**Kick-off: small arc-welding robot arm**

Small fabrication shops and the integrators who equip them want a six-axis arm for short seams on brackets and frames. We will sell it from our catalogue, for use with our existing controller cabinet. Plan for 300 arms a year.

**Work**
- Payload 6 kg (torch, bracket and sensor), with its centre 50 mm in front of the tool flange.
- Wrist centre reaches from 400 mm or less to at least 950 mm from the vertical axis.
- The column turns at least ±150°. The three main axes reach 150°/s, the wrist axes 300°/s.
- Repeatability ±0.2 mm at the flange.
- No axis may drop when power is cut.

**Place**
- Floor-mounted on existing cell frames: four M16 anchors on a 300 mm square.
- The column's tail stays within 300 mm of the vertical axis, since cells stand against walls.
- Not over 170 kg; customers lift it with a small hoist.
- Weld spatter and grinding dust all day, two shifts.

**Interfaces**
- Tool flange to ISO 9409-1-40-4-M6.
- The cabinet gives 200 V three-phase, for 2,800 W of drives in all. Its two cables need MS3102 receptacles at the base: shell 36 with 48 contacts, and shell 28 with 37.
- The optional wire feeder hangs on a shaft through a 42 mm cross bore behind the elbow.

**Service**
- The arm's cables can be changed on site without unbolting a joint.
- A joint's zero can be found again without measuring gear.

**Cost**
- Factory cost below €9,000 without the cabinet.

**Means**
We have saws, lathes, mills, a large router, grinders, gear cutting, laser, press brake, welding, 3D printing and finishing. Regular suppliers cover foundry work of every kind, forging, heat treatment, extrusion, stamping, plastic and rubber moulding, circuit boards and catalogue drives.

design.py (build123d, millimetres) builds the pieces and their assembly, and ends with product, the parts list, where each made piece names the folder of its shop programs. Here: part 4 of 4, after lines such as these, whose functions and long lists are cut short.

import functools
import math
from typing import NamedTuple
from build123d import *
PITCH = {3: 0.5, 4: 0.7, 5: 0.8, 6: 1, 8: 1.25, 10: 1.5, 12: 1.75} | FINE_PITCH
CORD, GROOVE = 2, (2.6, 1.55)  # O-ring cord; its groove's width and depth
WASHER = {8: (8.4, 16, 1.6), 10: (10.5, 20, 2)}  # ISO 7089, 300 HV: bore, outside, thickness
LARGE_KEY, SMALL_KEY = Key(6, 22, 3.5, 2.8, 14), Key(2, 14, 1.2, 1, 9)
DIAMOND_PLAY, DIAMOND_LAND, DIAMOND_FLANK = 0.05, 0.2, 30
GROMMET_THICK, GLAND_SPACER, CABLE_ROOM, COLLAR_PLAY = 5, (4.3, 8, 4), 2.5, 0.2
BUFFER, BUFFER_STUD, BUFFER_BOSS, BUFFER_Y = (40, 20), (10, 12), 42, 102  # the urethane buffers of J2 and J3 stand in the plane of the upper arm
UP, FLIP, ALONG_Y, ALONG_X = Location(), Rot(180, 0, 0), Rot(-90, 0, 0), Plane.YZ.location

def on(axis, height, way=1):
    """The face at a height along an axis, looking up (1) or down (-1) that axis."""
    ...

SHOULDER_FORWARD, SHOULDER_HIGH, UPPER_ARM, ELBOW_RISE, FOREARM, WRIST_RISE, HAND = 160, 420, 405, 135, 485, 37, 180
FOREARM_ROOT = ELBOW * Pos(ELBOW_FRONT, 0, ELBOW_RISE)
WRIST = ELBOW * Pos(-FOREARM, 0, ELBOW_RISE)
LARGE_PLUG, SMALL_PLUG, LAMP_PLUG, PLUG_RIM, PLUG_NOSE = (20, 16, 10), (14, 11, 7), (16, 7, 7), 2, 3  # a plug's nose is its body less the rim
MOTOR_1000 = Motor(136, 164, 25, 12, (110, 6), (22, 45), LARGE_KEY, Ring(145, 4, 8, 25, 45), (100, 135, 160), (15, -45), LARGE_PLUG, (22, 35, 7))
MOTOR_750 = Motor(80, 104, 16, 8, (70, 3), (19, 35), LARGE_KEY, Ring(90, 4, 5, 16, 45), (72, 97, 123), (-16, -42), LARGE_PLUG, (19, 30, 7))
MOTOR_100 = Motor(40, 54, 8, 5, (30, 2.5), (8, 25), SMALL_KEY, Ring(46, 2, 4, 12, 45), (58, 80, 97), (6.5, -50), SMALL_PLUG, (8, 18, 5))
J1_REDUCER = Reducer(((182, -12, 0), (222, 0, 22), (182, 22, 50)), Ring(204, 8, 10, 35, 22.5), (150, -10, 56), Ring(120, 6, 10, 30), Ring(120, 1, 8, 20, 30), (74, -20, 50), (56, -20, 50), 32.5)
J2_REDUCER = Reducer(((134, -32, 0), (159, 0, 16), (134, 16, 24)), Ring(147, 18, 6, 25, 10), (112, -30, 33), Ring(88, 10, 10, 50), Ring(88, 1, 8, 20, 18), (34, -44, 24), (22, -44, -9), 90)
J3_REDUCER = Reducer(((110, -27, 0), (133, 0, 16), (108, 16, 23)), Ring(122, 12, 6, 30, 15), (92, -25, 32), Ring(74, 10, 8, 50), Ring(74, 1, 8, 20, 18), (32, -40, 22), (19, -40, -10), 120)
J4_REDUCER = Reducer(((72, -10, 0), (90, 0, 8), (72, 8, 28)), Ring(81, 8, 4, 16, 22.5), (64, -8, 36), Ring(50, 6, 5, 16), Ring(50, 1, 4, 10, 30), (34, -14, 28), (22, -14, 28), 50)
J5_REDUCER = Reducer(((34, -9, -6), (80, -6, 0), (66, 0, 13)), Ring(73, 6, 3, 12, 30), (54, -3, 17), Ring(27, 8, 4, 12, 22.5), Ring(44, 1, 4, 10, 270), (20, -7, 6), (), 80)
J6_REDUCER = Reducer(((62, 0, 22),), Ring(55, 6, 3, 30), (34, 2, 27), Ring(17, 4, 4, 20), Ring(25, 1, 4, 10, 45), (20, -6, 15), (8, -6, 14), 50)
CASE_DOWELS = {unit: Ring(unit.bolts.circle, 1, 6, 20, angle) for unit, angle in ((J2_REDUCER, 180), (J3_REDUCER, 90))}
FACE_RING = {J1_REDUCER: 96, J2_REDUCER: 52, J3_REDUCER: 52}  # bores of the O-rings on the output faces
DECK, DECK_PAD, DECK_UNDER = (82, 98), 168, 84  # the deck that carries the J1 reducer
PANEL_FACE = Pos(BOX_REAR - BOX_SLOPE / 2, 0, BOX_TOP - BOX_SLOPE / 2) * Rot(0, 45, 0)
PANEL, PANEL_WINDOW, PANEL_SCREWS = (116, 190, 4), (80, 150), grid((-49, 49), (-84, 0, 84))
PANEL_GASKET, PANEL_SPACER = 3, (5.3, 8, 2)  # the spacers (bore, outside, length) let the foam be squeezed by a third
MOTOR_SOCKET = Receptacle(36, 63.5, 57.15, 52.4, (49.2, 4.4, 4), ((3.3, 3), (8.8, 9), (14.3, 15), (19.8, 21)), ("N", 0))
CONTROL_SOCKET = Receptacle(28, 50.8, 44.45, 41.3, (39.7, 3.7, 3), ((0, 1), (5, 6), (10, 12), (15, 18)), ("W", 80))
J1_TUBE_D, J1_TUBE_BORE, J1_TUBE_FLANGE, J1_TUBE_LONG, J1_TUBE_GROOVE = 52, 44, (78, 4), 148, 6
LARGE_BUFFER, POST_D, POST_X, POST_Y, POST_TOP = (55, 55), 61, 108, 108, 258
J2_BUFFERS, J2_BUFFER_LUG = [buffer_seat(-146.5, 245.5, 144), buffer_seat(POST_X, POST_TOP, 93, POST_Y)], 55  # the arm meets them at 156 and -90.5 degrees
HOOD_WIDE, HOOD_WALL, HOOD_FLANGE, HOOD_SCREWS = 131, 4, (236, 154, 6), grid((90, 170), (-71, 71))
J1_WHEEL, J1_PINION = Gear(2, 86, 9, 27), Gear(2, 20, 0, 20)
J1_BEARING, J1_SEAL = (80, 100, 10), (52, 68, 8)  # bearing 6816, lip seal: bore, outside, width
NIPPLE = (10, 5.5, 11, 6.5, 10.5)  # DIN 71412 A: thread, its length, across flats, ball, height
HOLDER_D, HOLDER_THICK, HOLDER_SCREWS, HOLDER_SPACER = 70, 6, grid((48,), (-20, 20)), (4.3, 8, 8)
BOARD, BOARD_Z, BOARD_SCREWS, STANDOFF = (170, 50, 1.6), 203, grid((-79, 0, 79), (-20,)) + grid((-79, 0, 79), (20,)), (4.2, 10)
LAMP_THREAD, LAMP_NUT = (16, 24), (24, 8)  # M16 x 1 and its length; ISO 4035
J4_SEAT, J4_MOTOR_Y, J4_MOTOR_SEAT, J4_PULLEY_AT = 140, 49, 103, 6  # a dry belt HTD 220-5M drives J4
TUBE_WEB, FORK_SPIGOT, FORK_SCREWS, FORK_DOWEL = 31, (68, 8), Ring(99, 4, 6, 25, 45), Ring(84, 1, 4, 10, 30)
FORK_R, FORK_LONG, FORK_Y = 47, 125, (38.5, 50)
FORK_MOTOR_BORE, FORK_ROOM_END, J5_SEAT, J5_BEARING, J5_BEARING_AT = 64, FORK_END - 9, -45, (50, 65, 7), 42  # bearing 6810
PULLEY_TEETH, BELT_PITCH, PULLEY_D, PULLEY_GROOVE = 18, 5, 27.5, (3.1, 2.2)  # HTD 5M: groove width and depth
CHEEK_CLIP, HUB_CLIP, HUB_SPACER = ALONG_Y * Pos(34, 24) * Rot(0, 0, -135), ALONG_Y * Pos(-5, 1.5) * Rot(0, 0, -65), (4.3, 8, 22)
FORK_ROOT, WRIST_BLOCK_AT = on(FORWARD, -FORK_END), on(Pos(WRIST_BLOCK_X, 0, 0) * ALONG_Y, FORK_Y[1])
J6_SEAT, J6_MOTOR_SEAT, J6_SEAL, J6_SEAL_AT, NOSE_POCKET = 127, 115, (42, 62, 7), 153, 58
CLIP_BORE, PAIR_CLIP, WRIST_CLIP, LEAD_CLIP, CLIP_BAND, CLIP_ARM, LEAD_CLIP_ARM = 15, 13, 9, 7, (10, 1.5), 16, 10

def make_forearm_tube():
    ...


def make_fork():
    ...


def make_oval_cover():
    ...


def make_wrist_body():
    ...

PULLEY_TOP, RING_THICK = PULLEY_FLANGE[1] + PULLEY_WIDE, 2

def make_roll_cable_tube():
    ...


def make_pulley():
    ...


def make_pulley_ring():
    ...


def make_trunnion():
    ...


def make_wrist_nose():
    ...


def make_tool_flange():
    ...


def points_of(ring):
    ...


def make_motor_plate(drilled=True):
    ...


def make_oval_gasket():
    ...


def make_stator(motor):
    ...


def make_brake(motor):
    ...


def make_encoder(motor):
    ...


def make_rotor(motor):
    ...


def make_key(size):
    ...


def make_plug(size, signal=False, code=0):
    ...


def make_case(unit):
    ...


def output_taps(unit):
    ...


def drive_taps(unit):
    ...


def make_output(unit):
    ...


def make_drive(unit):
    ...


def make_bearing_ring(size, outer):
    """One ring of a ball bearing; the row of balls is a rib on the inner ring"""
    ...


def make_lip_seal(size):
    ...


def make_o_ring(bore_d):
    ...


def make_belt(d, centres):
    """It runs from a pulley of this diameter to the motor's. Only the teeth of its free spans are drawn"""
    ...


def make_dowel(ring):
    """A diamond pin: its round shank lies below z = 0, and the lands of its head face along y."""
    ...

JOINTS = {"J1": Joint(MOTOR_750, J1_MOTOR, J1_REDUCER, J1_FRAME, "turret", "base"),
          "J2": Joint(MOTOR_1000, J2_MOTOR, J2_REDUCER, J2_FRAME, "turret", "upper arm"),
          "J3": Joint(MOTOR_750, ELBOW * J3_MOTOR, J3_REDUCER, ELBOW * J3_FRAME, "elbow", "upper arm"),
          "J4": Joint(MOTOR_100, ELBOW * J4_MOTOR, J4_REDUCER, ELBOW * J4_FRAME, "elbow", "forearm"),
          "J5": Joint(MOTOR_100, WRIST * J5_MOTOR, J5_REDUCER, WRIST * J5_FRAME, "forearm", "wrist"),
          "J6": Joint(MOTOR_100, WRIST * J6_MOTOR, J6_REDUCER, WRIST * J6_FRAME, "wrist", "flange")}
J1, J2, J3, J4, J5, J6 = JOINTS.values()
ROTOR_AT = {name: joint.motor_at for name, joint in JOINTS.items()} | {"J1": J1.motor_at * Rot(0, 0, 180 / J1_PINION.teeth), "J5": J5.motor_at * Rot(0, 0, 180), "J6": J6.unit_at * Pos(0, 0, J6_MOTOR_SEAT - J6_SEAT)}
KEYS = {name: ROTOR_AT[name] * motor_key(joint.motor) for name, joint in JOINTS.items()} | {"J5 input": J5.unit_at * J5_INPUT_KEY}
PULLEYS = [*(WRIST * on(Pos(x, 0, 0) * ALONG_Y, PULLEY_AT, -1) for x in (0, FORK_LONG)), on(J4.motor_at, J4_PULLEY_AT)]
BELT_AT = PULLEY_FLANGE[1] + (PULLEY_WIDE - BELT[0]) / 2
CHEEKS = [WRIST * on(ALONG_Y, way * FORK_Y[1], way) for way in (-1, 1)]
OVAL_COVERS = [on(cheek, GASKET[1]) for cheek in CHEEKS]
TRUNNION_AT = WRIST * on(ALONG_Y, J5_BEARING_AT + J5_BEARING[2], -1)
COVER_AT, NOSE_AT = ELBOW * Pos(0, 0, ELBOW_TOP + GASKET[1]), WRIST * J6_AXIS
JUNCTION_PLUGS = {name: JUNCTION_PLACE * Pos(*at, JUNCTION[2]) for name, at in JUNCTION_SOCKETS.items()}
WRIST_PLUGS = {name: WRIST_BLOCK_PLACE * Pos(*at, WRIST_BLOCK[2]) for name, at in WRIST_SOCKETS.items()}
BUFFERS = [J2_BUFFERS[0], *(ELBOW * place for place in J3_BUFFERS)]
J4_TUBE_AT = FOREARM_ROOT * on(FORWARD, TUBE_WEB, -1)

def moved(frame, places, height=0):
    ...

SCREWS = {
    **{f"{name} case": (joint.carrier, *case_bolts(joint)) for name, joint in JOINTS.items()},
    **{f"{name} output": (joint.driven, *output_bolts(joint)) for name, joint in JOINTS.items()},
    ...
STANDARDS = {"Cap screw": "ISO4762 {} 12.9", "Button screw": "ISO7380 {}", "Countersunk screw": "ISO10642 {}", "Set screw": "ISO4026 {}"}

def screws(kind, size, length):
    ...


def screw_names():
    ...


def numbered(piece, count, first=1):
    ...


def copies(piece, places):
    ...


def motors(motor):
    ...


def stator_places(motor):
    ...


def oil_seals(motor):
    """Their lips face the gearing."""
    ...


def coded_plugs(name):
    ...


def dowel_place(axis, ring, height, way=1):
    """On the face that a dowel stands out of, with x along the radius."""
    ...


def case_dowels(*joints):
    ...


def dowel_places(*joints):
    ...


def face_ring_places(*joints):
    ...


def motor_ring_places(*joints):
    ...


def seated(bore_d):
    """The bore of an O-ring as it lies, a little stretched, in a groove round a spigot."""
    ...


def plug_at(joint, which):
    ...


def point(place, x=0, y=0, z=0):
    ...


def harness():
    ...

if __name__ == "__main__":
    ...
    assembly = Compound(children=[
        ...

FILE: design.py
        FOREARM_ROOT * make_forearm_tube(),  # Forearm tube-1
        J4_TUBE_AT * make_roll_cable_tube(),  # Roll cable tube-1
        WRIST * make_fork(),  # Fork-1
        *copies(make_oval_cover(), OVAL_COVERS),  # Oval cover
        *copies(make_oval_gasket(), CHEEKS),  # Oval gasket
        J5.motor_at * make_motor_plate(),  # Motor plate-1
        *copies(make_pulley(), PULLEYS),  # Pulley
        *copies(make_pulley_ring(), moved(UP, PULLEYS, PULLEY_TOP)),  # Pulley ring
        on(PULLEYS[0], BELT_AT) * make_belt(PULLEY_D, FORK_LONG),  # Belt-1
        WRIST * on(ALONG_Y, J5_BEARING_AT) * make_bearing_ring(J5_BEARING, False),  # Wrist bearing inner ring-1
        WRIST * on(ALONG_Y, J5_BEARING_AT) * make_bearing_ring(J5_BEARING, True),  # Wrist bearing outer ring-1
        TRUNNION_AT * make_trunnion(),  # Trunnion-1
        WRIST * make_wrist_body(),  # Wrist body-1
        NOSE_AT * make_wrist_nose(),  # Wrist nose-1
        on(NOSE_AT, J6_SEAL_AT) * make_lip_seal(J6_SEAL),  # Flange lip seal-1
        NOSE_AT * make_tool_flange(),  # Tool flange-1
        *copies(make_stator(MOTOR_1000), stator_places(MOTOR_1000)),  # Stator 1000 W
        *copies(make_brake(MOTOR_1000), stator_places(MOTOR_1000)),  # Brake 1000 W
        *copies(make_encoder(MOTOR_1000), stator_places(MOTOR_1000)),  # Encoder 1000 W
        *copies(make_rotor(MOTOR_1000), map(ROTOR_AT.get, motors(MOTOR_1000))),  # Rotor 1000 W
        *oil_seals(MOTOR_1000),  # Oil seal 1000 W
        *copies(make_stator(MOTOR_750), stator_places(MOTOR_750)),  # Stator 750 W
        *copies(make_brake(MOTOR_750), stator_places(MOTOR_750)),  # Brake 750 W
        *copies(make_encoder(MOTOR_750), stator_places(MOTOR_750)),  # Encoder 750 W
        *copies(make_rotor(MOTOR_750), map(ROTOR_AT.get, motors(MOTOR_750))),  # Rotor 750 W
        *oil_seals(MOTOR_750),  # Oil seal 750 W
        *copies(make_stator(MOTOR_100), stator_places(MOTOR_100)),  # Stator 100 W
        *copies(make_brake(MOTOR_100), stator_places(MOTOR_100)),  # Brake 100 W
        *copies(make_encoder(MOTOR_100), stator_places(MOTOR_100)),  # Encoder 100 W
        *copies(make_rotor(MOTOR_100), map(ROTOR_AT.get, motors(MOTOR_100))),  # Rotor 100 W
        *oil_seals(MOTOR_100),  # Oil seal 100 W
        *copies(make_key(LARGE_KEY), [KEYS[name] for name in ("J1", "J2", "J3")]),  # Key
        *copies(make_key(SMALL_KEY), [KEYS[name] for name in ("J4", "J5", "J6", "J5 input")]),  # Small key
        *copies(make_plug(LARGE_PLUG), [plug_at(J1, 0), plug_at(J2, 0), plug_at(J3, 0)]),  # Large plug
        *copies(make_plug(SMALL_PLUG), [plug_at(J4, 0), plug_at(J5, 0), plug_at(J6, 0)]),  # Small plug
        *copies(make_plug(SMALL_PLUG, signal=True), [plug_at(joint, 1) for joint in JOINTS.values()]),  # Signal plug
        *coded_plugs("J5 power"),  # J5 power plug
        *coded_plugs("J6 power"),  # J6 power plug
        *coded_plugs("J5 signal"),  # J5 signal plug
        *coded_plugs("J6 signal"),  # J6 signal plug
        *coded_plugs("Lamp"),  # Lamp plug
        J1.unit_at * make_case(J1_REDUCER),  # J1 reducer case-1
        J1.unit_at * make_output(J1_REDUCER),  # J1 reducer output-1
        J1.unit_at * make_drive(J1_REDUCER),  # J1 reducer input-1
        J2.unit_at * make_case(J2_REDUCER),  # J2 reducer case-1
        J2.unit_at * make_output(J2_REDUCER),  # J2 reducer output-1
        J2.unit_at * make_drive(J2_REDUCER),  # J2 reducer input-1
        J3.unit_at * make_case(J3_REDUCER),  # J3 reducer case-1
        J3.unit_at * make_output(J3_REDUCER),  # J3 reducer output-1
        J3.unit_at * make_drive(J3_REDUCER),  # J3 reducer input-1
        J4.unit_at * make_case(J4_REDUCER),  # J4 reducer case-1
        J4.unit_at * make_output(J4_REDUCER),  # J4 reducer output-1
        J4.unit_at * make_drive(J4_REDUCER),  # J4 reducer input-1
        J5.unit_at * make_case(J5_REDUCER),  # J5 reducer case-1
        J5.unit_at * make_output(J5_REDUCER),  # J5 reducer output-1
        J5.unit_at * make_drive(J5_REDUCER),  # J5 reducer input-1
        J6.unit_at * make_case(J6_REDUCER),  # J6 reducer case-1
        J6.unit_at * make_output(J6_REDUCER),  # J6 reducer output-1
        J6.unit_at * make_drive(J6_REDUCER),  # J6 reducer input-1
        *copies(make_dowel(J1_REDUCER.dowel), dowel_places(J1, J2, J3)),  # Dowel 8x20
        *case_dowels(J2, J3),  # Dowel 6x20
        *copies(make_dowel(J4_REDUCER.dowel), [*dowel_places(J4, J5, J6), dowel_place(WRIST * FORK_ROOT, FORK_DOWEL, 0, -1)]),  # Dowel 4x10
        on(J1.unit_at, -6) * make_o_ring(seated(J1_REDUCER.case[0][0])),  # J1 case O-ring-1
        on(J2.unit_at, -6) * make_o_ring(seated(J2_REDUCER.case[0][0])),  # J2 case O-ring-1
        on(J3.unit_at, -6) * make_o_ring(seated(J3_REDUCER.case[0][0])),  # J3 case O-ring-1
        *copies(make_o_ring(FACE_RING[J1_REDUCER]), face_ring_places(J1)),  # Carrier O-ring
        *copies(make_o_ring(FACE_RING[J2_REDUCER]), face_ring_places(J2, J3)),  # Hub O-ring
        *copies(make_o_ring(MOTOR_1000.spigot[0] + 2), motor_ring_places(J2)),  # Large motor O-ring
        *copies(make_o_ring(MOTOR_750.spigot[0] + 2), motor_ring_places(J1, J3)),  # Motor O-ring
        Pos(0, 0, DECK_UNDER + J1_TUBE_GROOVE) * make_o_ring(seated(J1_TUBE_D)),  # Tube O-ring-1
        *screws("Button screw", 3, 8),  # Button screw M3x8
        *screws("Button screw", 4, 8),  # Button screw M4x8
        *screws("Button screw", 4, 10),  # Button screw M4x10
        *screws("Button screw", 4, 16),  # Button screw M4x16
        *screws("Button screw", 4, 30),  # Button screw M4x30
        *screws("Button screw", 5, 8),  # Button screw M5x8
        *screws("Button screw", 5, 12),  # Button screw M5x12
        *screws("Button screw", 6, 25),  # Button screw M6x25
        *screws("Cap screw", 3, 12),  # Cap screw M3x12
        *screws("Cap screw", 3, 14),  # Cap screw M3x14
        *screws("Cap screw", 3, 20),  # Cap screw M3x20
        *screws("Cap screw", 3, 25),  # Cap screw M3x25
        *screws("Cap screw", 3, 30),  # Cap screw M3x30
        *screws("Cap screw", 4, 10),  # Cap screw M4x10
        *screws("Cap screw", 4, 12),  # Cap screw M4x12
        *screws("Cap screw", 4, 16),  # Cap screw M4x16
        *screws("Cap screw", 4, 20),  # Cap screw M4x20
        *screws("Cap screw", 5, 16),  # Cap screw M5x16
        *screws("Cap screw", 5, 30),  # Cap screw M5x30
        *screws("Cap screw", 6, 25),  # Cap screw M6x25
        *screws("Cap screw", 6, 30),  # Cap screw M6x30
        *screws("Cap screw", 8, 25),  # Cap screw M8x25
        *screws("Cap screw", 8, 50),  # Cap screw M8x50
        *screws("Cap screw", 10, 30),  # Cap screw M10x30
        *screws("Cap screw", 10, 35),  # Cap screw M10x35
        *screws("Cap screw", 10, 50),  # Cap screw M10x50
        *screws("Countersunk screw", 3, 12),  # Countersunk screw M3x12
        *screws("Countersunk screw", 4, 16),  # Countersunk screw M4x16
        *screws("Set screw", 3, 5),  # Set screw M3x5
        *screws("Set screw", 5, 6),  # Set screw M5x6
        *screws("Set screw", 6, 6),  # Set screw M6x6
        *screws("Set screw", 12, 12),  # Set screw M12x12
    ])

    fixings = screw_names()
    GREY, WHITE, STEEL, BLACK = "#444444 paint", "#f4f4f4 paint", "steel", "blackened steel"
    A356, GEAR_STEEL, SHEET, RUBBER, FOAM = "aluminium A356", "case-hardening steel 16MnCr5", "steel DC01", ("rubber NBR", "black rubber"), ("foam", "black rubber")
    made = {"Base": ("cast iron", GREY), "Floor cover": (SHEET, GREY), "Panel gasket": FOAM, "Connector panel": (SHEET, GREY),
            "Base cable tube": ("steel C45", BLACK), "Turret": ("ductile iron", GREY), "Motor hood": (A356, GREY), "Rear lid": (SHEET, GREY), "Battery board": ("FR4", "green plastic"),
            "Harness holder": ("aluminium 6061-T6", "aluminium"), "Turret grommet": RUBBER, "Way grommet": RUBBER, "Fork grommet": RUBBER,
            "Centre gear": (GEAR_STEEL, STEEL), "Turret pinion": (GEAR_STEEL, STEEL), "Shoulder plate": ("aluminium 5052-H32", GREY), "Upper arm": (A356, WHITE), "Arm cover": ("aluminium 5052-H32", WHITE),
            "Elbow housing": (A356, WHITE), "Elbow cover": ("aluminium 6061-T6", WHITE), "Elbow plate": ("aluminium 5052-H32", WHITE), "Motor mount": ("aluminium 6061-T6", "aluminium"),
            "Roll pulley": ("aluminium 6061-T6", "aluminium"), "Forearm tube": (A356, WHITE), "Roll cable tube": ("acetal (POM)", "white plastic"), "Fork": (A356, WHITE),
            "Oval cover": (A356, WHITE), "Motor plate": (SHEET, "zinc steel"), "Pulley": ("aluminium 6061-T6", "aluminium"), "Pulley ring": ("aluminium 6061-T6", "aluminium"),
            "Trunnion": ("alloy steel 42CrMo4", BLACK), "Wrist body": (A356, WHITE), "Wrist nose": ("aluminium 6061-T6", WHITE), "Tool flange": ("steel C45", "nickel"),
            "Stop plate": ("structural steel S355", BLACK), "Gland plate": (SHEET, "zinc steel"), "Turret gland plate": ("aluminium 6061-T6", "aluminium"), "Fork gland plate": (SHEET, "zinc steel"),
            "Hatch cover": ("aluminium 5052-H32", WHITE), "Hood gasket": FOAM, "Hood seal": FOAM,
            **{f"{name} gasket": RUBBER for name in ("Lid", "Shoulder", "Arm", "Hatch", "Elbow", "Barrel", "Oval")}}
    pieces = {name: {"folder": name.lower().replace(" ", "_"), "material": material, "finish": finish} for name, (material, finish) in made.items()}

    def buy(name, what, finish, grams, material="steel", **more):
        pieces[name] = {"bought": what, "finish": finish, "material": material, "grams": grams, **more}

    def threads(sets):
        return [{"male": False, "d": holes.d, "pitch": PITCH[holes.d], "from": list(point(place)), "to": list(point(place, z=-holes.depth))} for holes in sets for place in holes.places]

    def stud(d, length):
        return [{"male": True, "d": d, "pitch": PITCH[d], "from": [0, 0, 0], "to": [0, 0, -length]}]

    # Rated torque, rated and top speed, then the grams and colours of stator, brake, encoder and rotor
    MOTOR_DATA = {MOTOR_1000: ("1000 W", "4.8 N m 2000 rpm, top speed 3000 rpm,", (3400, 1300, 300, 1500), ("#3c3c3c paint", "#3c3c3c paint", "#7c7c7c paint", STEEL)),
                  MOTOR_750: ("750 W", "2.4 N m 3000 rpm, top speed 6000 rpm,", (1500, 700, 200, 600), ("#727272 paint",) * 3 + (STEEL,)),
                  MOTOR_100: ("100 W", "0.32 N m 3000 rpm, top speed 6000 rpm,", (300, 180, 60, 110), ("black paint",) * 3 + (STEEL,))}
    MOTOR_PARTS = ("Stator", "Brake", "Encoder", "Rotor")
    for watts, rating, grams, colours in MOTOR_DATA.values():
        what = f"AC servo motor 200 V {watts} {rating} with keyed shaft, oil seal, 24 V brake, absolute encoder and thermal protector wired to the encoder"
        for part, weight, colour in zip(MOTOR_PARTS, grams, colours):
            buy(f"{part} {watts}", what, colour, weight)
        buy(f"Oil seal {watts}", what, "black rubber", 4, "rubber NBR")
    REDUCER_DATA = {"J1": ("hollow cycloidal reducer 490 N m", (6400, 6800, 1000)), "J2": ("cycloidal reducer 412 N m", (2400, 3700, 350)), "J3": ("cycloidal reducer 245 N m", (1400, 2300, 280)),
                    "J4": ("hollow-shaft strain wave reducer size 20, peak 73 N m, tilting moment 187 N m running and 510 static, input shaft on two ball bearings", (530, 650, 200)),
                    "J5": ("flat strain wave reducer size 20, peak 51 N m, input shaft on two ball bearings", (330, 290, 60)), "J6": ("flat strain wave reducer size 17", (290, 130, 40))}
    for name, (kind, grams) in REDUCER_DATA.items():
        unit = JOINTS[name].unit
        for part, weight, colour, taps in zip(("case", "output", "input"), grams, (BLACK, STEEL, STEEL), ([], output_taps(unit), drive_taps(unit))):
            buy(f"{name} reducer {part}", f"{kind}, ratio {unit.ratio}, with output bearing and seal", colour, weight, threads=threads(taps))
    for name, number, size, grams in (("Gear", 6816, J1_BEARING, 75), ("Wrist", 6810, J5_BEARING, 26)):
        for ring in ("inner", "outer"):
            buy(f"{name} bearing {ring} ring", "ball bearing {}-2RS {}x{}x{}".format(number, *size), STEEL, grams)
    for name, size, grams in (("Turret", J1_SEAL, 22), ("Flange", J6_SEAL, 12)):
        buy(f"{name} lip seal", "radial lip seal {}x{}x{}".format(*size), "black rubber", grams, "rubber NBR")
    for name, bore_d in {"J1 case": seated(J1_REDUCER.case[0][0]), "J2 case": seated(J2_REDUCER.case[0][0]), "J3 case": seated(J3_REDUCER.case[0][0]), "Carrier": FACE_RING[J1_REDUCER],
                         "Hub": FACE_RING[J2_REDUCER], "Large motor": MOTOR_1000.spigot[0] + 2, "Motor": MOTOR_750.spigot[0] + 2, "Tube": seated(J1_TUBE_D)}.items():
        pieces[f"{name} O-ring"] = {"bought": f"ORING {int(bore_d)}x{CORD}"}
    buy("Belt", "toothed belt HTD 340-5M-9", "black rubber", 11, "rubber CR")
    buy("Roll belt", "toothed belt HTD 220-5M-9", "black rubber", 7, "rubber CR")
    for name, size, grams in (("Key", LARGE_KEY, 6), ("Small key", SMALL_KEY, 0.4)):
        buy(name, f"parallel key DIN 6885 A {size.side}x{size.side}x{size.length}", STEEL, grams)
    for name, kind, grams in (("Motor socket", MOTOR_SOCKET, 140), ("Control socket", CONTROL_SOCKET, 90)):
        buy(name, f"flange receptacle MS3102 to MIL-DTL-5015, shell {kind.shell}, key position {kind.key[0]}, {sum(count for _, count in kind.pins)} pins 13 A 250 V", "#5a5f48 paint", grams, "aluminium")
    buy("Junction block", "coded socket block, 2 x 6 poles 5 A 250 V, 2 x 6 signal poles with screen contact and 2 poles 1 A 50 V", "grey plastic", 40, "PBT-GF30 V0")
    buy("Wrist block", "coded socket block, 2 x 6 poles 5 A 250 V and 2 x 6 signal poles with screen contact", "grey plastic", 18, "PBT-GF30 V0")
    for axis, code in (("J5", "A"), ("J6", "B")):
        buy(f"{axis} power plug", f"keyed plug, coding {code}, 6 poles 5 A 250 V", "black plastic", 3, "PBT-GF30 V0")
        buy(f"{axis} signal plug", f"keyed shielded plug, coding {code}, 6 poles 1 A 50 V", "grey plastic", 3, "PBT-GF30 V0")
    buy("Lamp plug", "keyed plug, 2 poles 1 A 50 V", "white plastic", 2, "PBT-GF30 V0")
    buy("Large plug", "keyed plug, 6 poles 20 A 250 V", "black plastic", 8, "PBT-GF30 V0")
    buy("Small plug", "keyed plug, 6 poles 5 A 250 V", "black plastic", 3, "PBT-GF30 V0")
    buy("Signal plug", "keyed shielded plug, 6 poles 1 A 50 V", "grey plastic", 3, "PBT-GF30 V0")
    for name, size, grams in (("Cable clip", CLIP_BORE, 8), ("Pair clip", PAIR_CLIP, 7), ("Wrist clip", WRIST_CLIP, 6), ("Lead clip", LEAD_CLIP, 4)):
        buy(name, f"cushioned P-clip {size}", "zinc steel", grams)
    buy("Stop sleeve", "urethane tube 18x22x16, 90 Shore A", "black rubber", 3, "TPU")
    for name, size, grams in (("Buffer", BUFFER, 60), ("Large buffer", LARGE_BUFFER, 200)):
        buy(name, "urethane buffer {}x{}, 90 Shore A, with M{} stud".format(*size, BUFFER_STUD[0]), "#383838 plastic", grams, "TPU", threads=stud(*BUFFER_STUD))
    buy("Grease nipple", "grease nipple DIN 71412 A M10", "zinc steel", 7, threads=stud(*NIPPLE[:2]))
    for name, size, grams in (("Panel spacer", PANEL_SPACER, 0.5), ("Holder spacer", HOLDER_SPACER, 2), ("Gland spacer", GLAND_SPACER, 1.1), ("Hub spacer", HUB_SPACER, 6)):
        buy(name, "spacer {}x{}x{}".format(*size), "zinc steel", grams)
    for ring, grams in ((J1_REDUCER.dowel, 6), (CASE_DOWELS[J2_REDUCER], 3.4), (FORK_DOWEL, 0.8)):
        buy(f"Dowel {ring.size}x{ring.length}", f"diamond locating pin {ring.size}x{ring.length}, hardened and ground, shank p6, head {ring.size - DIAMOND_PLAY:g}", STEEL, grams)
    buy("Lamp holder", "LED pilot lamp 24 V 0.5 W, yellow", "white plastic", 9, "PC", threads=stud(*LAMP_THREAD))
    buy("Lamp lens", "LED pilot lamp 24 V 0.5 W, yellow", "#ffff00 plastic", 4, "PC")
    buy("Lock washer", "serrated lock washer DIN 6798 A 5.3", "zinc steel", 0.3)
    buy("Earth lug", "crimp ring terminal M5, earth lug", "tin", 1, "copper")
    pieces |= {"Earth nut": {"bought": "ISO4032 M5"}, "Lamp nut": {"bought": "ISO4035 M16x1"}, "Standoff": {"bought": f"STANDOFF M3x{STANDOFF[1]}"}}
    pieces |= {f"Washer M{size}": {"bought": f"ISO7089 M{size}"} for size in WASHER}
    pieces |= {f"{kind} M{size}x{length}": {"bought": STANDARDS[kind].format(f"M{size}x{length}")} for _, kind, size, length, _ in SCREWS.values()}

    # The copies of each joint's motor, plugs and reducer
    stator, brake, encoder, rotor, oil_seal = ({name: f"{part} {MOTOR_DATA[joint.motor][0]}-{motors(joint.motor).index(name) + 1}" for name, joint in JOINTS.items()} for part in (*MOTOR_PARTS, "Oil seal"))
    case, output, drive = ({name: f"{name} reducer {part}-1" for name in JOINTS} for part in ("case", "output", "input"))
    power_plug = dict(zip(JOINTS, numbered("Large plug", 3) + numbered("Small plug", 3)))
    encoder_plug = dict(zip(JOINTS, numbered("Signal plug", 6)))
    dowel = dict(zip(JOINTS, numbered("Dowel 8x20", 3) + numbered("Dowel 4x10", 3)))
    doweled = {"J4": "Forearm tube-1", "J5": "Wrist body-1", "J6": "Tool flange-1"}
    key = dict(zip(KEYS, numbered("Key", 3) + numbered("Small key", 4)))
    washer = {name: numbered(f"Washer M{JOINTS[name].unit.out_bolts.size}", JOINTS[name].unit.out_bolts.count) for name in ("J2", "J3")}
    case_dowel = dict(zip(("J2", "J3"), numbered("Dowel 6x20", 2)))
    junction_plugs, wrist_plugs = [f"{name} plug-1" for name in JUNCTION_PLUGS], [f"{name} plug-2" for name in WRIST_PLUGS]
    turret_gland, fork_gland = ([numbered("Gland spacer", 2, first), [f"{name} grommet-1"], [f"{name} gland plate-1"]] for name, first in (("Turret", 1), ("Fork", 3)))
    standoffs, hood_spacers = numbered("Standoff", len(BOARD_SCREWS)), numbered("Panel spacer", len(HOOD_SCREWS), len(PANEL_SCREWS) + 1)
    gland = {name: [f"Gland plate-{2 * k - 1}", f"Way grommet-{k}", f"Gland plate-{2 * k}"] for k, name in enumerate(("J2", "J3"), 1)}

    bodies = {
        "base": ["Base-1", "Carrier O-ring-1"],
        "turret": ["Turret-1", "Motor hood-1", "Hood gasket-1", "Hood seal-1", *hood_spacers, "Rear lid-1", "Lid gasket-1", "Battery board-1", *standoffs, "Gear bearing outer ring-1", "Turret lip seal-1",
                   "Shoulder plate-1", *numbered("Shoulder gasket", 2), "Grease nipple-1", "Buffer-1", "Large buffer-1", *gland["J2"],
                   "J1 case O-ring-1", "J2 case O-ring-1", "Motor O-ring-1", "Large motor O-ring-1", "Harness holder-1", *numbered("Holder spacer", 2), *sum(turret_gland, []),
                   case_dowel["J2"], *numbered("Lock washer", 2, 4), *numbered("Earth lug", 2, 4), "Earth nut-2"],
        "upper arm": ["Upper arm-1", "Arm cover-1", "Arm gasket-1", *numbered("Hatch cover", 2), *numbered("Hatch gasket", 2), "Cable clip-2", "Lock washer-3", "Earth lug-3", "Hub O-ring-1", "Hub O-ring-2", *washer["J2"], *washer["J3"]],
        "elbow": ["Elbow housing-1", "Elbow cover-1", "Elbow gasket-1", "Elbow plate-1", *numbered("Barrel gasket", 2), "Lamp holder-1", "Lamp lens-1", "Lamp nut-1", *numbered("Buffer", 2, 2), *gland["J3"],
                  "Junction block-1", *junction_plugs, "Wrist clip-1", "Motor mount-1", "Roll belt-1", "J3 case O-ring-1", "Motor O-ring-2", case_dowel["J3"]],
        "forearm": ["Forearm tube-1", "Roll cable tube-1", "Fork-1", "Dowel 4x10-4", *sum(fork_gland, []), *numbered("Oval cover", 2), *numbered("Oval gasket", 2), "Motor plate-1", "Belt-1",
                    "Wrist bearing outer ring-1", "Wrist block-1", *wrist_plugs, "Holder spacer-3", "Lead clip-1"],
        "wrist": ["Wrist body-1", "Trunnion-1", "Wrist bearing inner ring-1", "Wrist nose-1", "Flange lip seal-1", "Hub spacer-1", "Lead clip-2"],
        "flange": ["Tool flange-1"],
        "J1 input": [drive["J1"], "Centre gear-1", "Gear bearing inner ring-1"], "J1 rotor": ["Turret pinion-1"],
        "J2 rotor": [drive["J2"]], "J3 rotor": [drive["J3"]],
        "J4 input": [drive["J4"], "Roll pulley-1"], "J4 rotor": ["Pulley-3", "Pulley ring-3"],
        "J5 input": [drive["J5"], key["J5 input"], "Pulley-1", "Pulley ring-1"], "J5 rotor": ["Pulley-2", "Pulley ring-2"], "J6 rotor": [drive["J6"]]}
    for name, joint in JOINTS.items():
        bodies[joint.carrier] += [stator[name], brake[name], encoder[name], oil_seal[name], power_plug[name], encoder_plug[name], case[name]]
        bodies[joint.driven] += [output[name], dowel[name]]
        bodies[f"{name} rotor"] += [rotor[name], key[name]]
    for what, (body, *_) in SCREWS.items():
        bodies[body] += fixings[what]

    def axis_of(place):
        return list(Plane(place).z_dir)

    def hinge(name, on_body, moves, place, axis=None, **more):
        return {"name": name, "type": "hinge", "on": on_body, "moves": moves, "at": list(point(place)), "axis": axis or axis_of(place), **more}

    # Body, moving body, axis, range; rated and peak N m, degrees a second
    # Rated is the motor's torque through gearing of 70 to 80 %; peak is the lesser of three times that and what the reducer bears
    # At full speed the motors of J1 to J6 turn 3960, 2850, 3800, 5140, 5000 and 5000 rpm
    AXES = {"J1": ("base", "turret", [0, 0, 1], [-170, 170], 260, 780, 170), "J2": ("turret", "upper arm", [0, -1, 0], [-90, 155], 345, 1020, 190),
            "J3": ("upper arm", "elbow", [0, 1, 0], [-83, 145], 230, 610, 190), "J4": ("elbow", "forearm", [-1, 0, 0], [-270, 270], 18, 54, 370),
            "J5": ("forearm", "wrist", [0, 1, 0], [-150, 110], 18, 51, 375), "J6": ("wrist", "flange", [-1, 0, 0], [-400, 400], 11, 23, 600)}
    joints = [hinge(name, fixed, moving, JOINTS[name].unit_at, axis, range=limits) for name, (fixed, moving, axis, limits, *_) in AXES.items()]
    joints += [hinge(f"{name} input", JOINTS[name].carrier, f"{name} input", JOINTS[name].unit_at, AXES[name][2]) for name in ("J1", "J4", "J5")]
    joints += [hinge(f"{name} rotor", joint.carrier, f"{name} rotor", joint.motor_at, AXES[name][2]) for name, joint in JOINTS.items()]
    couples = [{"follows": f"{name} {'input' if f'{name} input' in bodies else 'rotor'}", "drive": name, "ratio": joint.unit.ratio * (1 if name == "J2" else -1), "between": [drive[name], output[name]], "unit": True} for name, joint in JOINTS.items()]
    couples += [{"follows": "J1 rotor", "drive": "J1 input", "ratio": -J1_WHEEL.teeth / J1_PINION.teeth, "between": ["Turret pinion-1", "Centre gear-1"]},
                {"follows": "J4 rotor", "drive": "J4 input", "between": ["Pulley-3", "Roll pulley-1"], "belt": "Roll belt-1"},
                {"follows": "J5 rotor", "drive": "J5 input", "between": ["Pulley-2", "Pulley-1"], "belt": "Belt-1"}]

    # The outer rings of the two ball bearings float in their seats: the reducers locate the shafts
    pressed = [("Gear bearing inner ring-1", "Centre gear-1"), ("Turret lip seal-1", "Turret-1"), ("Wrist bearing inner ring-1", "Trunnion-1"), ("Stop sleeve-1", "Stop plate-1"),
               ("Flange lip seal-1", "Wrist nose-1"), ("Lamp lens-1", "Lamp holder-1"), *zip(numbered("Pulley ring", len(PULLEYS)), numbered("Pulley", len(PULLEYS))),
               ("Dowel 4x10-4", "Fork-1"), *((pin, case[name]) for name, pin in case_dowel.items()),
               *((standoff, "Rear lid-1") for standoff in standoffs), *((dowel[name], doweled.get(name, output[name])) for name in JOINTS)]
    # The plugs are not pressed in but latch in their sockets
    pressed += [*((plug, "Junction block-1") for plug in junction_plugs), *((plug, "Wrist block-1") for plug in wrist_plugs),
                *(pair for name in JOINTS for pair in ((power_plug[name], stator[name]), (encoder_plug[name], encoder[name])))]
    joins = [[*pair, "press"] for pair in pressed] + [["Hood seal-1", "Motor hood-1", "glue"]]  # the foam is self-adhesive

    X, Y, Z = Vector(1, 0, 0), Vector(0, 1, 0), Vector(0, 0, 1)

    def put(names, way=None, travel=40):
        return {"put": [names] if isinstance(names, str) else names} | ({"from": list(way), "travel": travel} if way is not None else {})

    def screw_in(*whats):
        """One step for the screws of a set that point the same way."""
        steps = {}
        for what in whats:
            for name, place in zip(fixings[what], SCREWS[what][4]):
                steps.setdefault((what, *(round(v, 4) for v in axis_of(place))), []).append(name)
        return [put(names, way, SCREWS[what][3] + 15) for (what, *way), names in steps.items()]

    def group(name, *steps):
        return {"group": name, "steps": list(steps)}

    def motor_steps(name, *rings):
        joint = JOINTS[name]
        steps = [put([stator[name], brake[name], encoder[name], rotor[name], oil_seal[name]])]
        steps += [put(plug[name], axis_of(plug_at(joint, k)), 8) for k, plug in enumerate((power_plug, encoder_plug))]
        return [*steps, *(put(ring, axis_of(joint.motor_at), 50) for ring in rings), put(key[name], axis_of(KEYS[name]), 10)]

    def reducer_steps(name, *rings):
        out = Vector(axis_of(JOINTS[name].unit_at))
        steps = [put([case[name], output[name], drive[name]]), *[put(dowel[name], out, 20)] * (name not in doweled), *(put(ring, out * way, 40) for ring, way in zip(rings, (-1, 1)))]
        return steps + ([put(case_dowel[name], -out, 45)] if name in case_dowel else [])

    def with_dowel(name):
        return group(f"{name} driven", put(doweled[name]), put(dowel[name], -Vector(axis_of(JOINTS[name].unit_at)), 20))

    def earth_steps(number, way):
        return [put(f"{name}-{number}", way, 15) for name in ("Lock washer", "Earth lug")]

    def gland_steps(name, *buffers):
        return [*(put(f"Buffer-{k}", axis_of(BUFFERS[k - 1]), 25) for k in buffers), *(put(part, Y, 30) for part in gland[name]), *screw_in(f"{name} gland")]

    def plate_steps(name, gasket):
        return [*({"put": [f"{gasket}-{k}"], "path": [[0, -24, 0], [0, 0, z], [0, -60, 0]]} for k, z in ((1, -30), (2, 30))), put(f"{name} plate-1", -Y, 80), *screw_in(f"{name.lower()} plate")]

    slope = axis_of(PANEL_FACE)
    # The cables are threaded with bare crimped contacts, which then click into their plugs and blocks; the plugs stand here with their sockets,
    # and the glands of J2 and J3 with their housings, though these are tightened on the cables through the arm's hatches
    order = [
        put("Base-1"), group("stop", put("Stop plate-1"), put("Stop sleeve-1", -X, 25)), put("@stop", Z, 30), *screw_in("stop", "J1 grease"),
        group("J1 reducer", *reducer_steps("J1", "J1 case O-ring-1", "Carrier O-ring-1"), put("Centre gear-1", Z), *screw_in("centre gear"), put(["Gear bearing inner ring-1", "Gear bearing outer ring-1"], Z)),
        group("turret", put("Turret-1"), put("Turret lip seal-1", -Z, 80), put("@J1 reducer", -Z, 80), *screw_in("J1 case", "J2 grease"), put("Grease nipple-1", Y, 20)),
        put("@turret", Z, 80), *screw_in("J1 output"),
        group("base tube", put("Base cable tube-1"), put("Tube O-ring-1", Z, 160)), put("@base tube", -Z, 240), *screw_in("base tube"),
        put(numbered("Holder spacer", 2), Z, 20), group("holder", put("Harness holder-1"), *(put(parts, Z, 20) for parts in turret_gland), *screw_in("turret gland")),
        {"put": ["@holder"], "path": [[0, 0, 15], [110, 0, 0], [0, 0, 140]]}, *screw_in("holder"),
        group("J1 motor", *motor_steps("J1", "Motor O-ring-1"), put("Turret pinion-1", -Z), *screw_in("J1 pinion")), put("@J1 motor", Z, 200), *screw_in("J1 motor"),
        group("J2 reducer", *reducer_steps("J2", "J2 case O-ring-1", "Hub O-ring-1")), put("@J2 reducer", Y, 80), *screw_in("J2 case"),
        group("J2 motor", *motor_steps("J2", "Large motor O-ring-1")),
        put("@J2 motor", -Y, 180), *screw_in("J2 motor"), *plate_steps("Shoulder", "Shoulder gasket"),
        put("Large buffer-1", axis_of(J2_BUFFERS[1]), 25), *gland_steps("J2", 1), put("Upper arm-1", Y), put(washer["J2"], Y, 25), *screw_in("J2 output"),
        group("J3 reducer", *reducer_steps("J3", "J3 case O-ring-1", "Hub O-ring-2")),
        group("J3 motor", *motor_steps("J3", "Motor O-ring-2")),
        group("J4 pulley", put("Pulley-3"), put("Pulley ring-3", -X)),
        group("J4 motor", *motor_steps("J4"), put("Motor mount-1", -X), *screw_in("J4 motor"), put("@J4 pulley", -X), *screw_in("J4 pulley"), {"put": ["Roll belt-1"], "path": [[0, J4_MOTOR_Y, 0], [-40, 0, 0]]}),
        group("J4 reducer", *reducer_steps("J4"), put("Roll pulley-1", X), *screw_in("roll pulley")),
        group("elbow", put("Elbow housing-1"), put("@J3 reducer", Y, 80), *screw_in("J3 case", "J3 grease"), *gland_steps("J3", 2, 3),
              put("@J3 motor", -Y, 120), *screw_in("J3 motor"), *plate_steps("Elbow", "Barrel gasket"),
              put("Junction block-1", Z, 100), *screw_in("junction"), put("@J4 motor", Z, 100), put("@J4 reducer", -X, 60), *screw_in("J4 case", "motor mount"),
              put("Wrist clip-1", Z, 80), *screw_in("elbow clip"), put(junction_plugs, Z, 10)),
        put("@elbow", -Y, 70), put(washer["J3"], Y, 25), *screw_in("J3 output", "hub grease"),
        with_dowel("J4"), put("@J4 driven", -X), *screw_in("J4 output"), put("Roll cable tube-1", -X, 200), *screw_in("roll tube"),
        group("J6 motor", *motor_steps("J6")), group("J6 reducer", *reducer_steps("J6")), with_dowel("J6"),
        group("nose", put("Wrist nose-1"), put("@J6 reducer", -X, 60), *screw_in("J6 case"), put("@J6 motor", X), *screw_in("J6 motor"), put("Flange lip seal-1", -X), put("@J6 driven", -X), *screw_in("J6 output")),
        group("J5 reducer", *reducer_steps("J5"), put(key["J5 input"], axis_of(KEYS["J5 input"]), 10)), with_dowel("J5"),
        group("J5 motor", *motor_steps("J5"), put("Motor plate-1", -Y), *screw_in("J5 motor")),
        group("trunnion", put("Trunnion-1"), put(["Wrist bearing inner ring-1", "Wrist bearing outer ring-1"], -Y)),
        group("belt drive", put("Pulley-1"), put("Belt-1", -Y), put("Pulley-2", Y), put(["Pulley ring-1", "Pulley ring-2"], -Y)),
        group("wrist", put("Fork-1"), put("Dowel 4x10-4", X, 20), *(put(parts, X, 20) for parts in fork_gland), *screw_in("fork gland"),
              put("@J5 driven", -X, 100), put("@J5 reducer", -Y), *screw_in("J5 case", "J5 output"), put("@trunnion", Y), *screw_in("trunnion"),
              put("@nose", -X, 120), *screw_in("nose"), put("@J5 motor", -Y, 120), put("@belt drive", -Y), *screw_in("J5 pulley", "motor pulley", "motor plate"),
              put("Wrist block-1", Y), *screw_in("wrist block"), put(wrist_plugs, Y, 10),
              put(["Holder spacer-3", "Hub spacer-1"], Y, 80), put(numbered("Lead clip", 2), Y, 60), *screw_in("cheek clip", "hub clip")),
        put("@wrist", -X), *({"put": [name], "path": [[FORK_SCREWS.length + 5, 0, 0], [0, y, -z]]} for name, (y, z) in zip(fixings["fork"], points_of(FORK_SCREWS))),
        put(["Cable clip-1", "Pair clip-1"], -Z, 100), {"put": ["Cable clip-2"], "path": [[-20, 0, 0], [0, 60, 0]]}, *screw_in("base clip", "arm clip"),
        *earth_steps(2, -Z), *earth_steps(3, Y), *earth_steps(4, Z), *screw_in("base earth", "arm earth", "turret earth"),
        group("panel", put("Connector panel-1"), put(["Motor socket-1", "Control socket-1"], slope), *screw_in("M4 socket", "M3 socket", "earth"), *earth_steps(1, -Vector(slope)), put("Earth nut-1", -Vector(slope), 15)),
        put("Panel gasket-1", slope, 20), put(numbered("Panel spacer", len(PANEL_SCREWS)), slope, 20), put("@panel", slope, 20), *screw_in("panel"), put("Floor cover-1", -Z), *screw_in("floor cover"),
        group("lid", put("Rear lid-1"), put(standoffs, X, 20), *screw_in("lid earth"), *earth_steps(5, -X), put("Earth nut-2", -X, 15), put("Battery board-1", -X), *screw_in("board")),
        put("Lid gasket-1", X), put("@lid", X), *screw_in("lid"),
        put("Hood gasket-1", Z, 140), put(hood_spacers, Z, 20), group("hood", put("Motor hood-1"), put("Hood seal-1", -X, 20)), {"put": ["@hood"], "path": [[2, 0, 2], [0, 0, 140]]}, *screw_in("hood"),
        put("Arm gasket-1", Y), put("Arm cover-1", Y), put(numbered("Hatch gasket", 2), Y), put(numbered("Hatch cover", 2), Y), *screw_in("arm cover", "hatch covers"),
        group("elbow cover", put("Elbow cover-1"), put("Lamp holder-1", Z), put("Lamp lens-1", Z), put("Lamp nut-1", -Z)), put("Elbow gasket-1", Z), put("@elbow cover", Z), *screw_in("elbow cover"),
        *(put(f"Oval {part}-{k}", way) for k, way in ((1, -Y), (2, Y)) for part in ("gasket", "cover")), *screw_in("near cover", "far cover")]

    product = {
        "name": "Six-axis arc-welding robot", "yearly": 300, "pieces": pieces, "bodies": bodies, "joins": joins, "joints": joints, "couples": couples,
        "drives": [{"joint": name, "by": [stator[name], rotor[name]], "rated": rated, "peak": peak, "speed": speed, "brake": True} for name, (*_, rated, peak, speed) in AXES.items()],
        "tools": [{"on": "Tool flange-1", "at": list(point(NOSE_AT, z=HAND)), "payload_kg": 6}],
        "carries": [{"on": ["Tool flange-1"], "newtons": 59}],
        # Supply, all from the controller's cabinet, which fuses each rail, and whose two-channel stop circuit opens the motor contactors and drops the brake rail:
        #   motor rail: 200 V three-phase from six amplifiers; peak 13 A for J1 and J3, 17 A for J2 (two pins a phase), 3 A for J4 to J6
        #   brake rail: 24 V, 2.5 A, one output for each brake (0.8 A at J2, 0.4 A at J1 and J3, 0.3 A at J4 to J6) and one for the servo-on lamp
        #   encoder rail: 5 V, 0.6 A, with a serial pair for each encoder, which also reports its motor's thermal protector; 3.6 V from the battery board while the mains are off
        # Motor socket, four cables: the leads of J1, J2 and J3, each straight to its motor (7 mm: phases and earth 4 x 0.75 mm2, 4 x 1 at J2; brake 2 x 0.3),
        #   and the wrist trunk to the junction (8 mm, 16 x 0.3 mm2: nine phases at 1 A rated, three brakes, lamp, their return, two earths).
        #   They take 6 + 9 + 6 + 16 of its 48 contacts; the earth leads of panel and base have one each, and 9 are spare
        # Control socket: signal trunk (7 mm: supply and six screened pairs; 15 of 37 contacts with the screen) to the battery board, then the J1 and J2 encoder leads and the trunk on to the junction
        # Screens: each has a pin in its header on the board, whose screen plane is bonded by the standoffs to the lid and by a strap to the turret; both blocks hand them on to the encoders' plugs
        # Junction: fixed leads to the J3 encoder and to J4; coded sockets for the lamp and for the four leads that run through J4 to the wrist block, where J5 and J6 plug in
        # Earth: a lug each on panel, base and upper arm; turret and the other links through the earth cores and frames of their motors
        "cables": harness(),
        "order": order,
        "show": [{"move": {"J1": -60, "J2": 15, "J3": -10, "J5": -70}, "seconds": 1.2}, {"move": {"J1": -30, "J2": 45, "J3": 5, "J4": 40, "J5": -55, "J6": -90}, "seconds": 1},
                 {"move": {"J1": 30, "J2": 45, "J3": 5, "J4": -40, "J5": -55, "J6": 90}, "seconds": 2, "steady": True}, {"move": {"J1": 120, "J2": -10, "J3": 30, "J4": 0, "J5": 40, "J6": 320}, "seconds": 1.2},
                 {"move": {"J1": 0, "J2": 0, "J3": 0, "J4": 0, "J5": 0, "J6": 0}, "seconds": 1.2}],
        "stands": False, "mounted": ["Base-1"],
        "spec": {"grams": 145000, "volts": 200, "watts": 2800, "mates": [["Tool flange-1", "PCD 40"], ["Base-1", "holes 300"]]}}
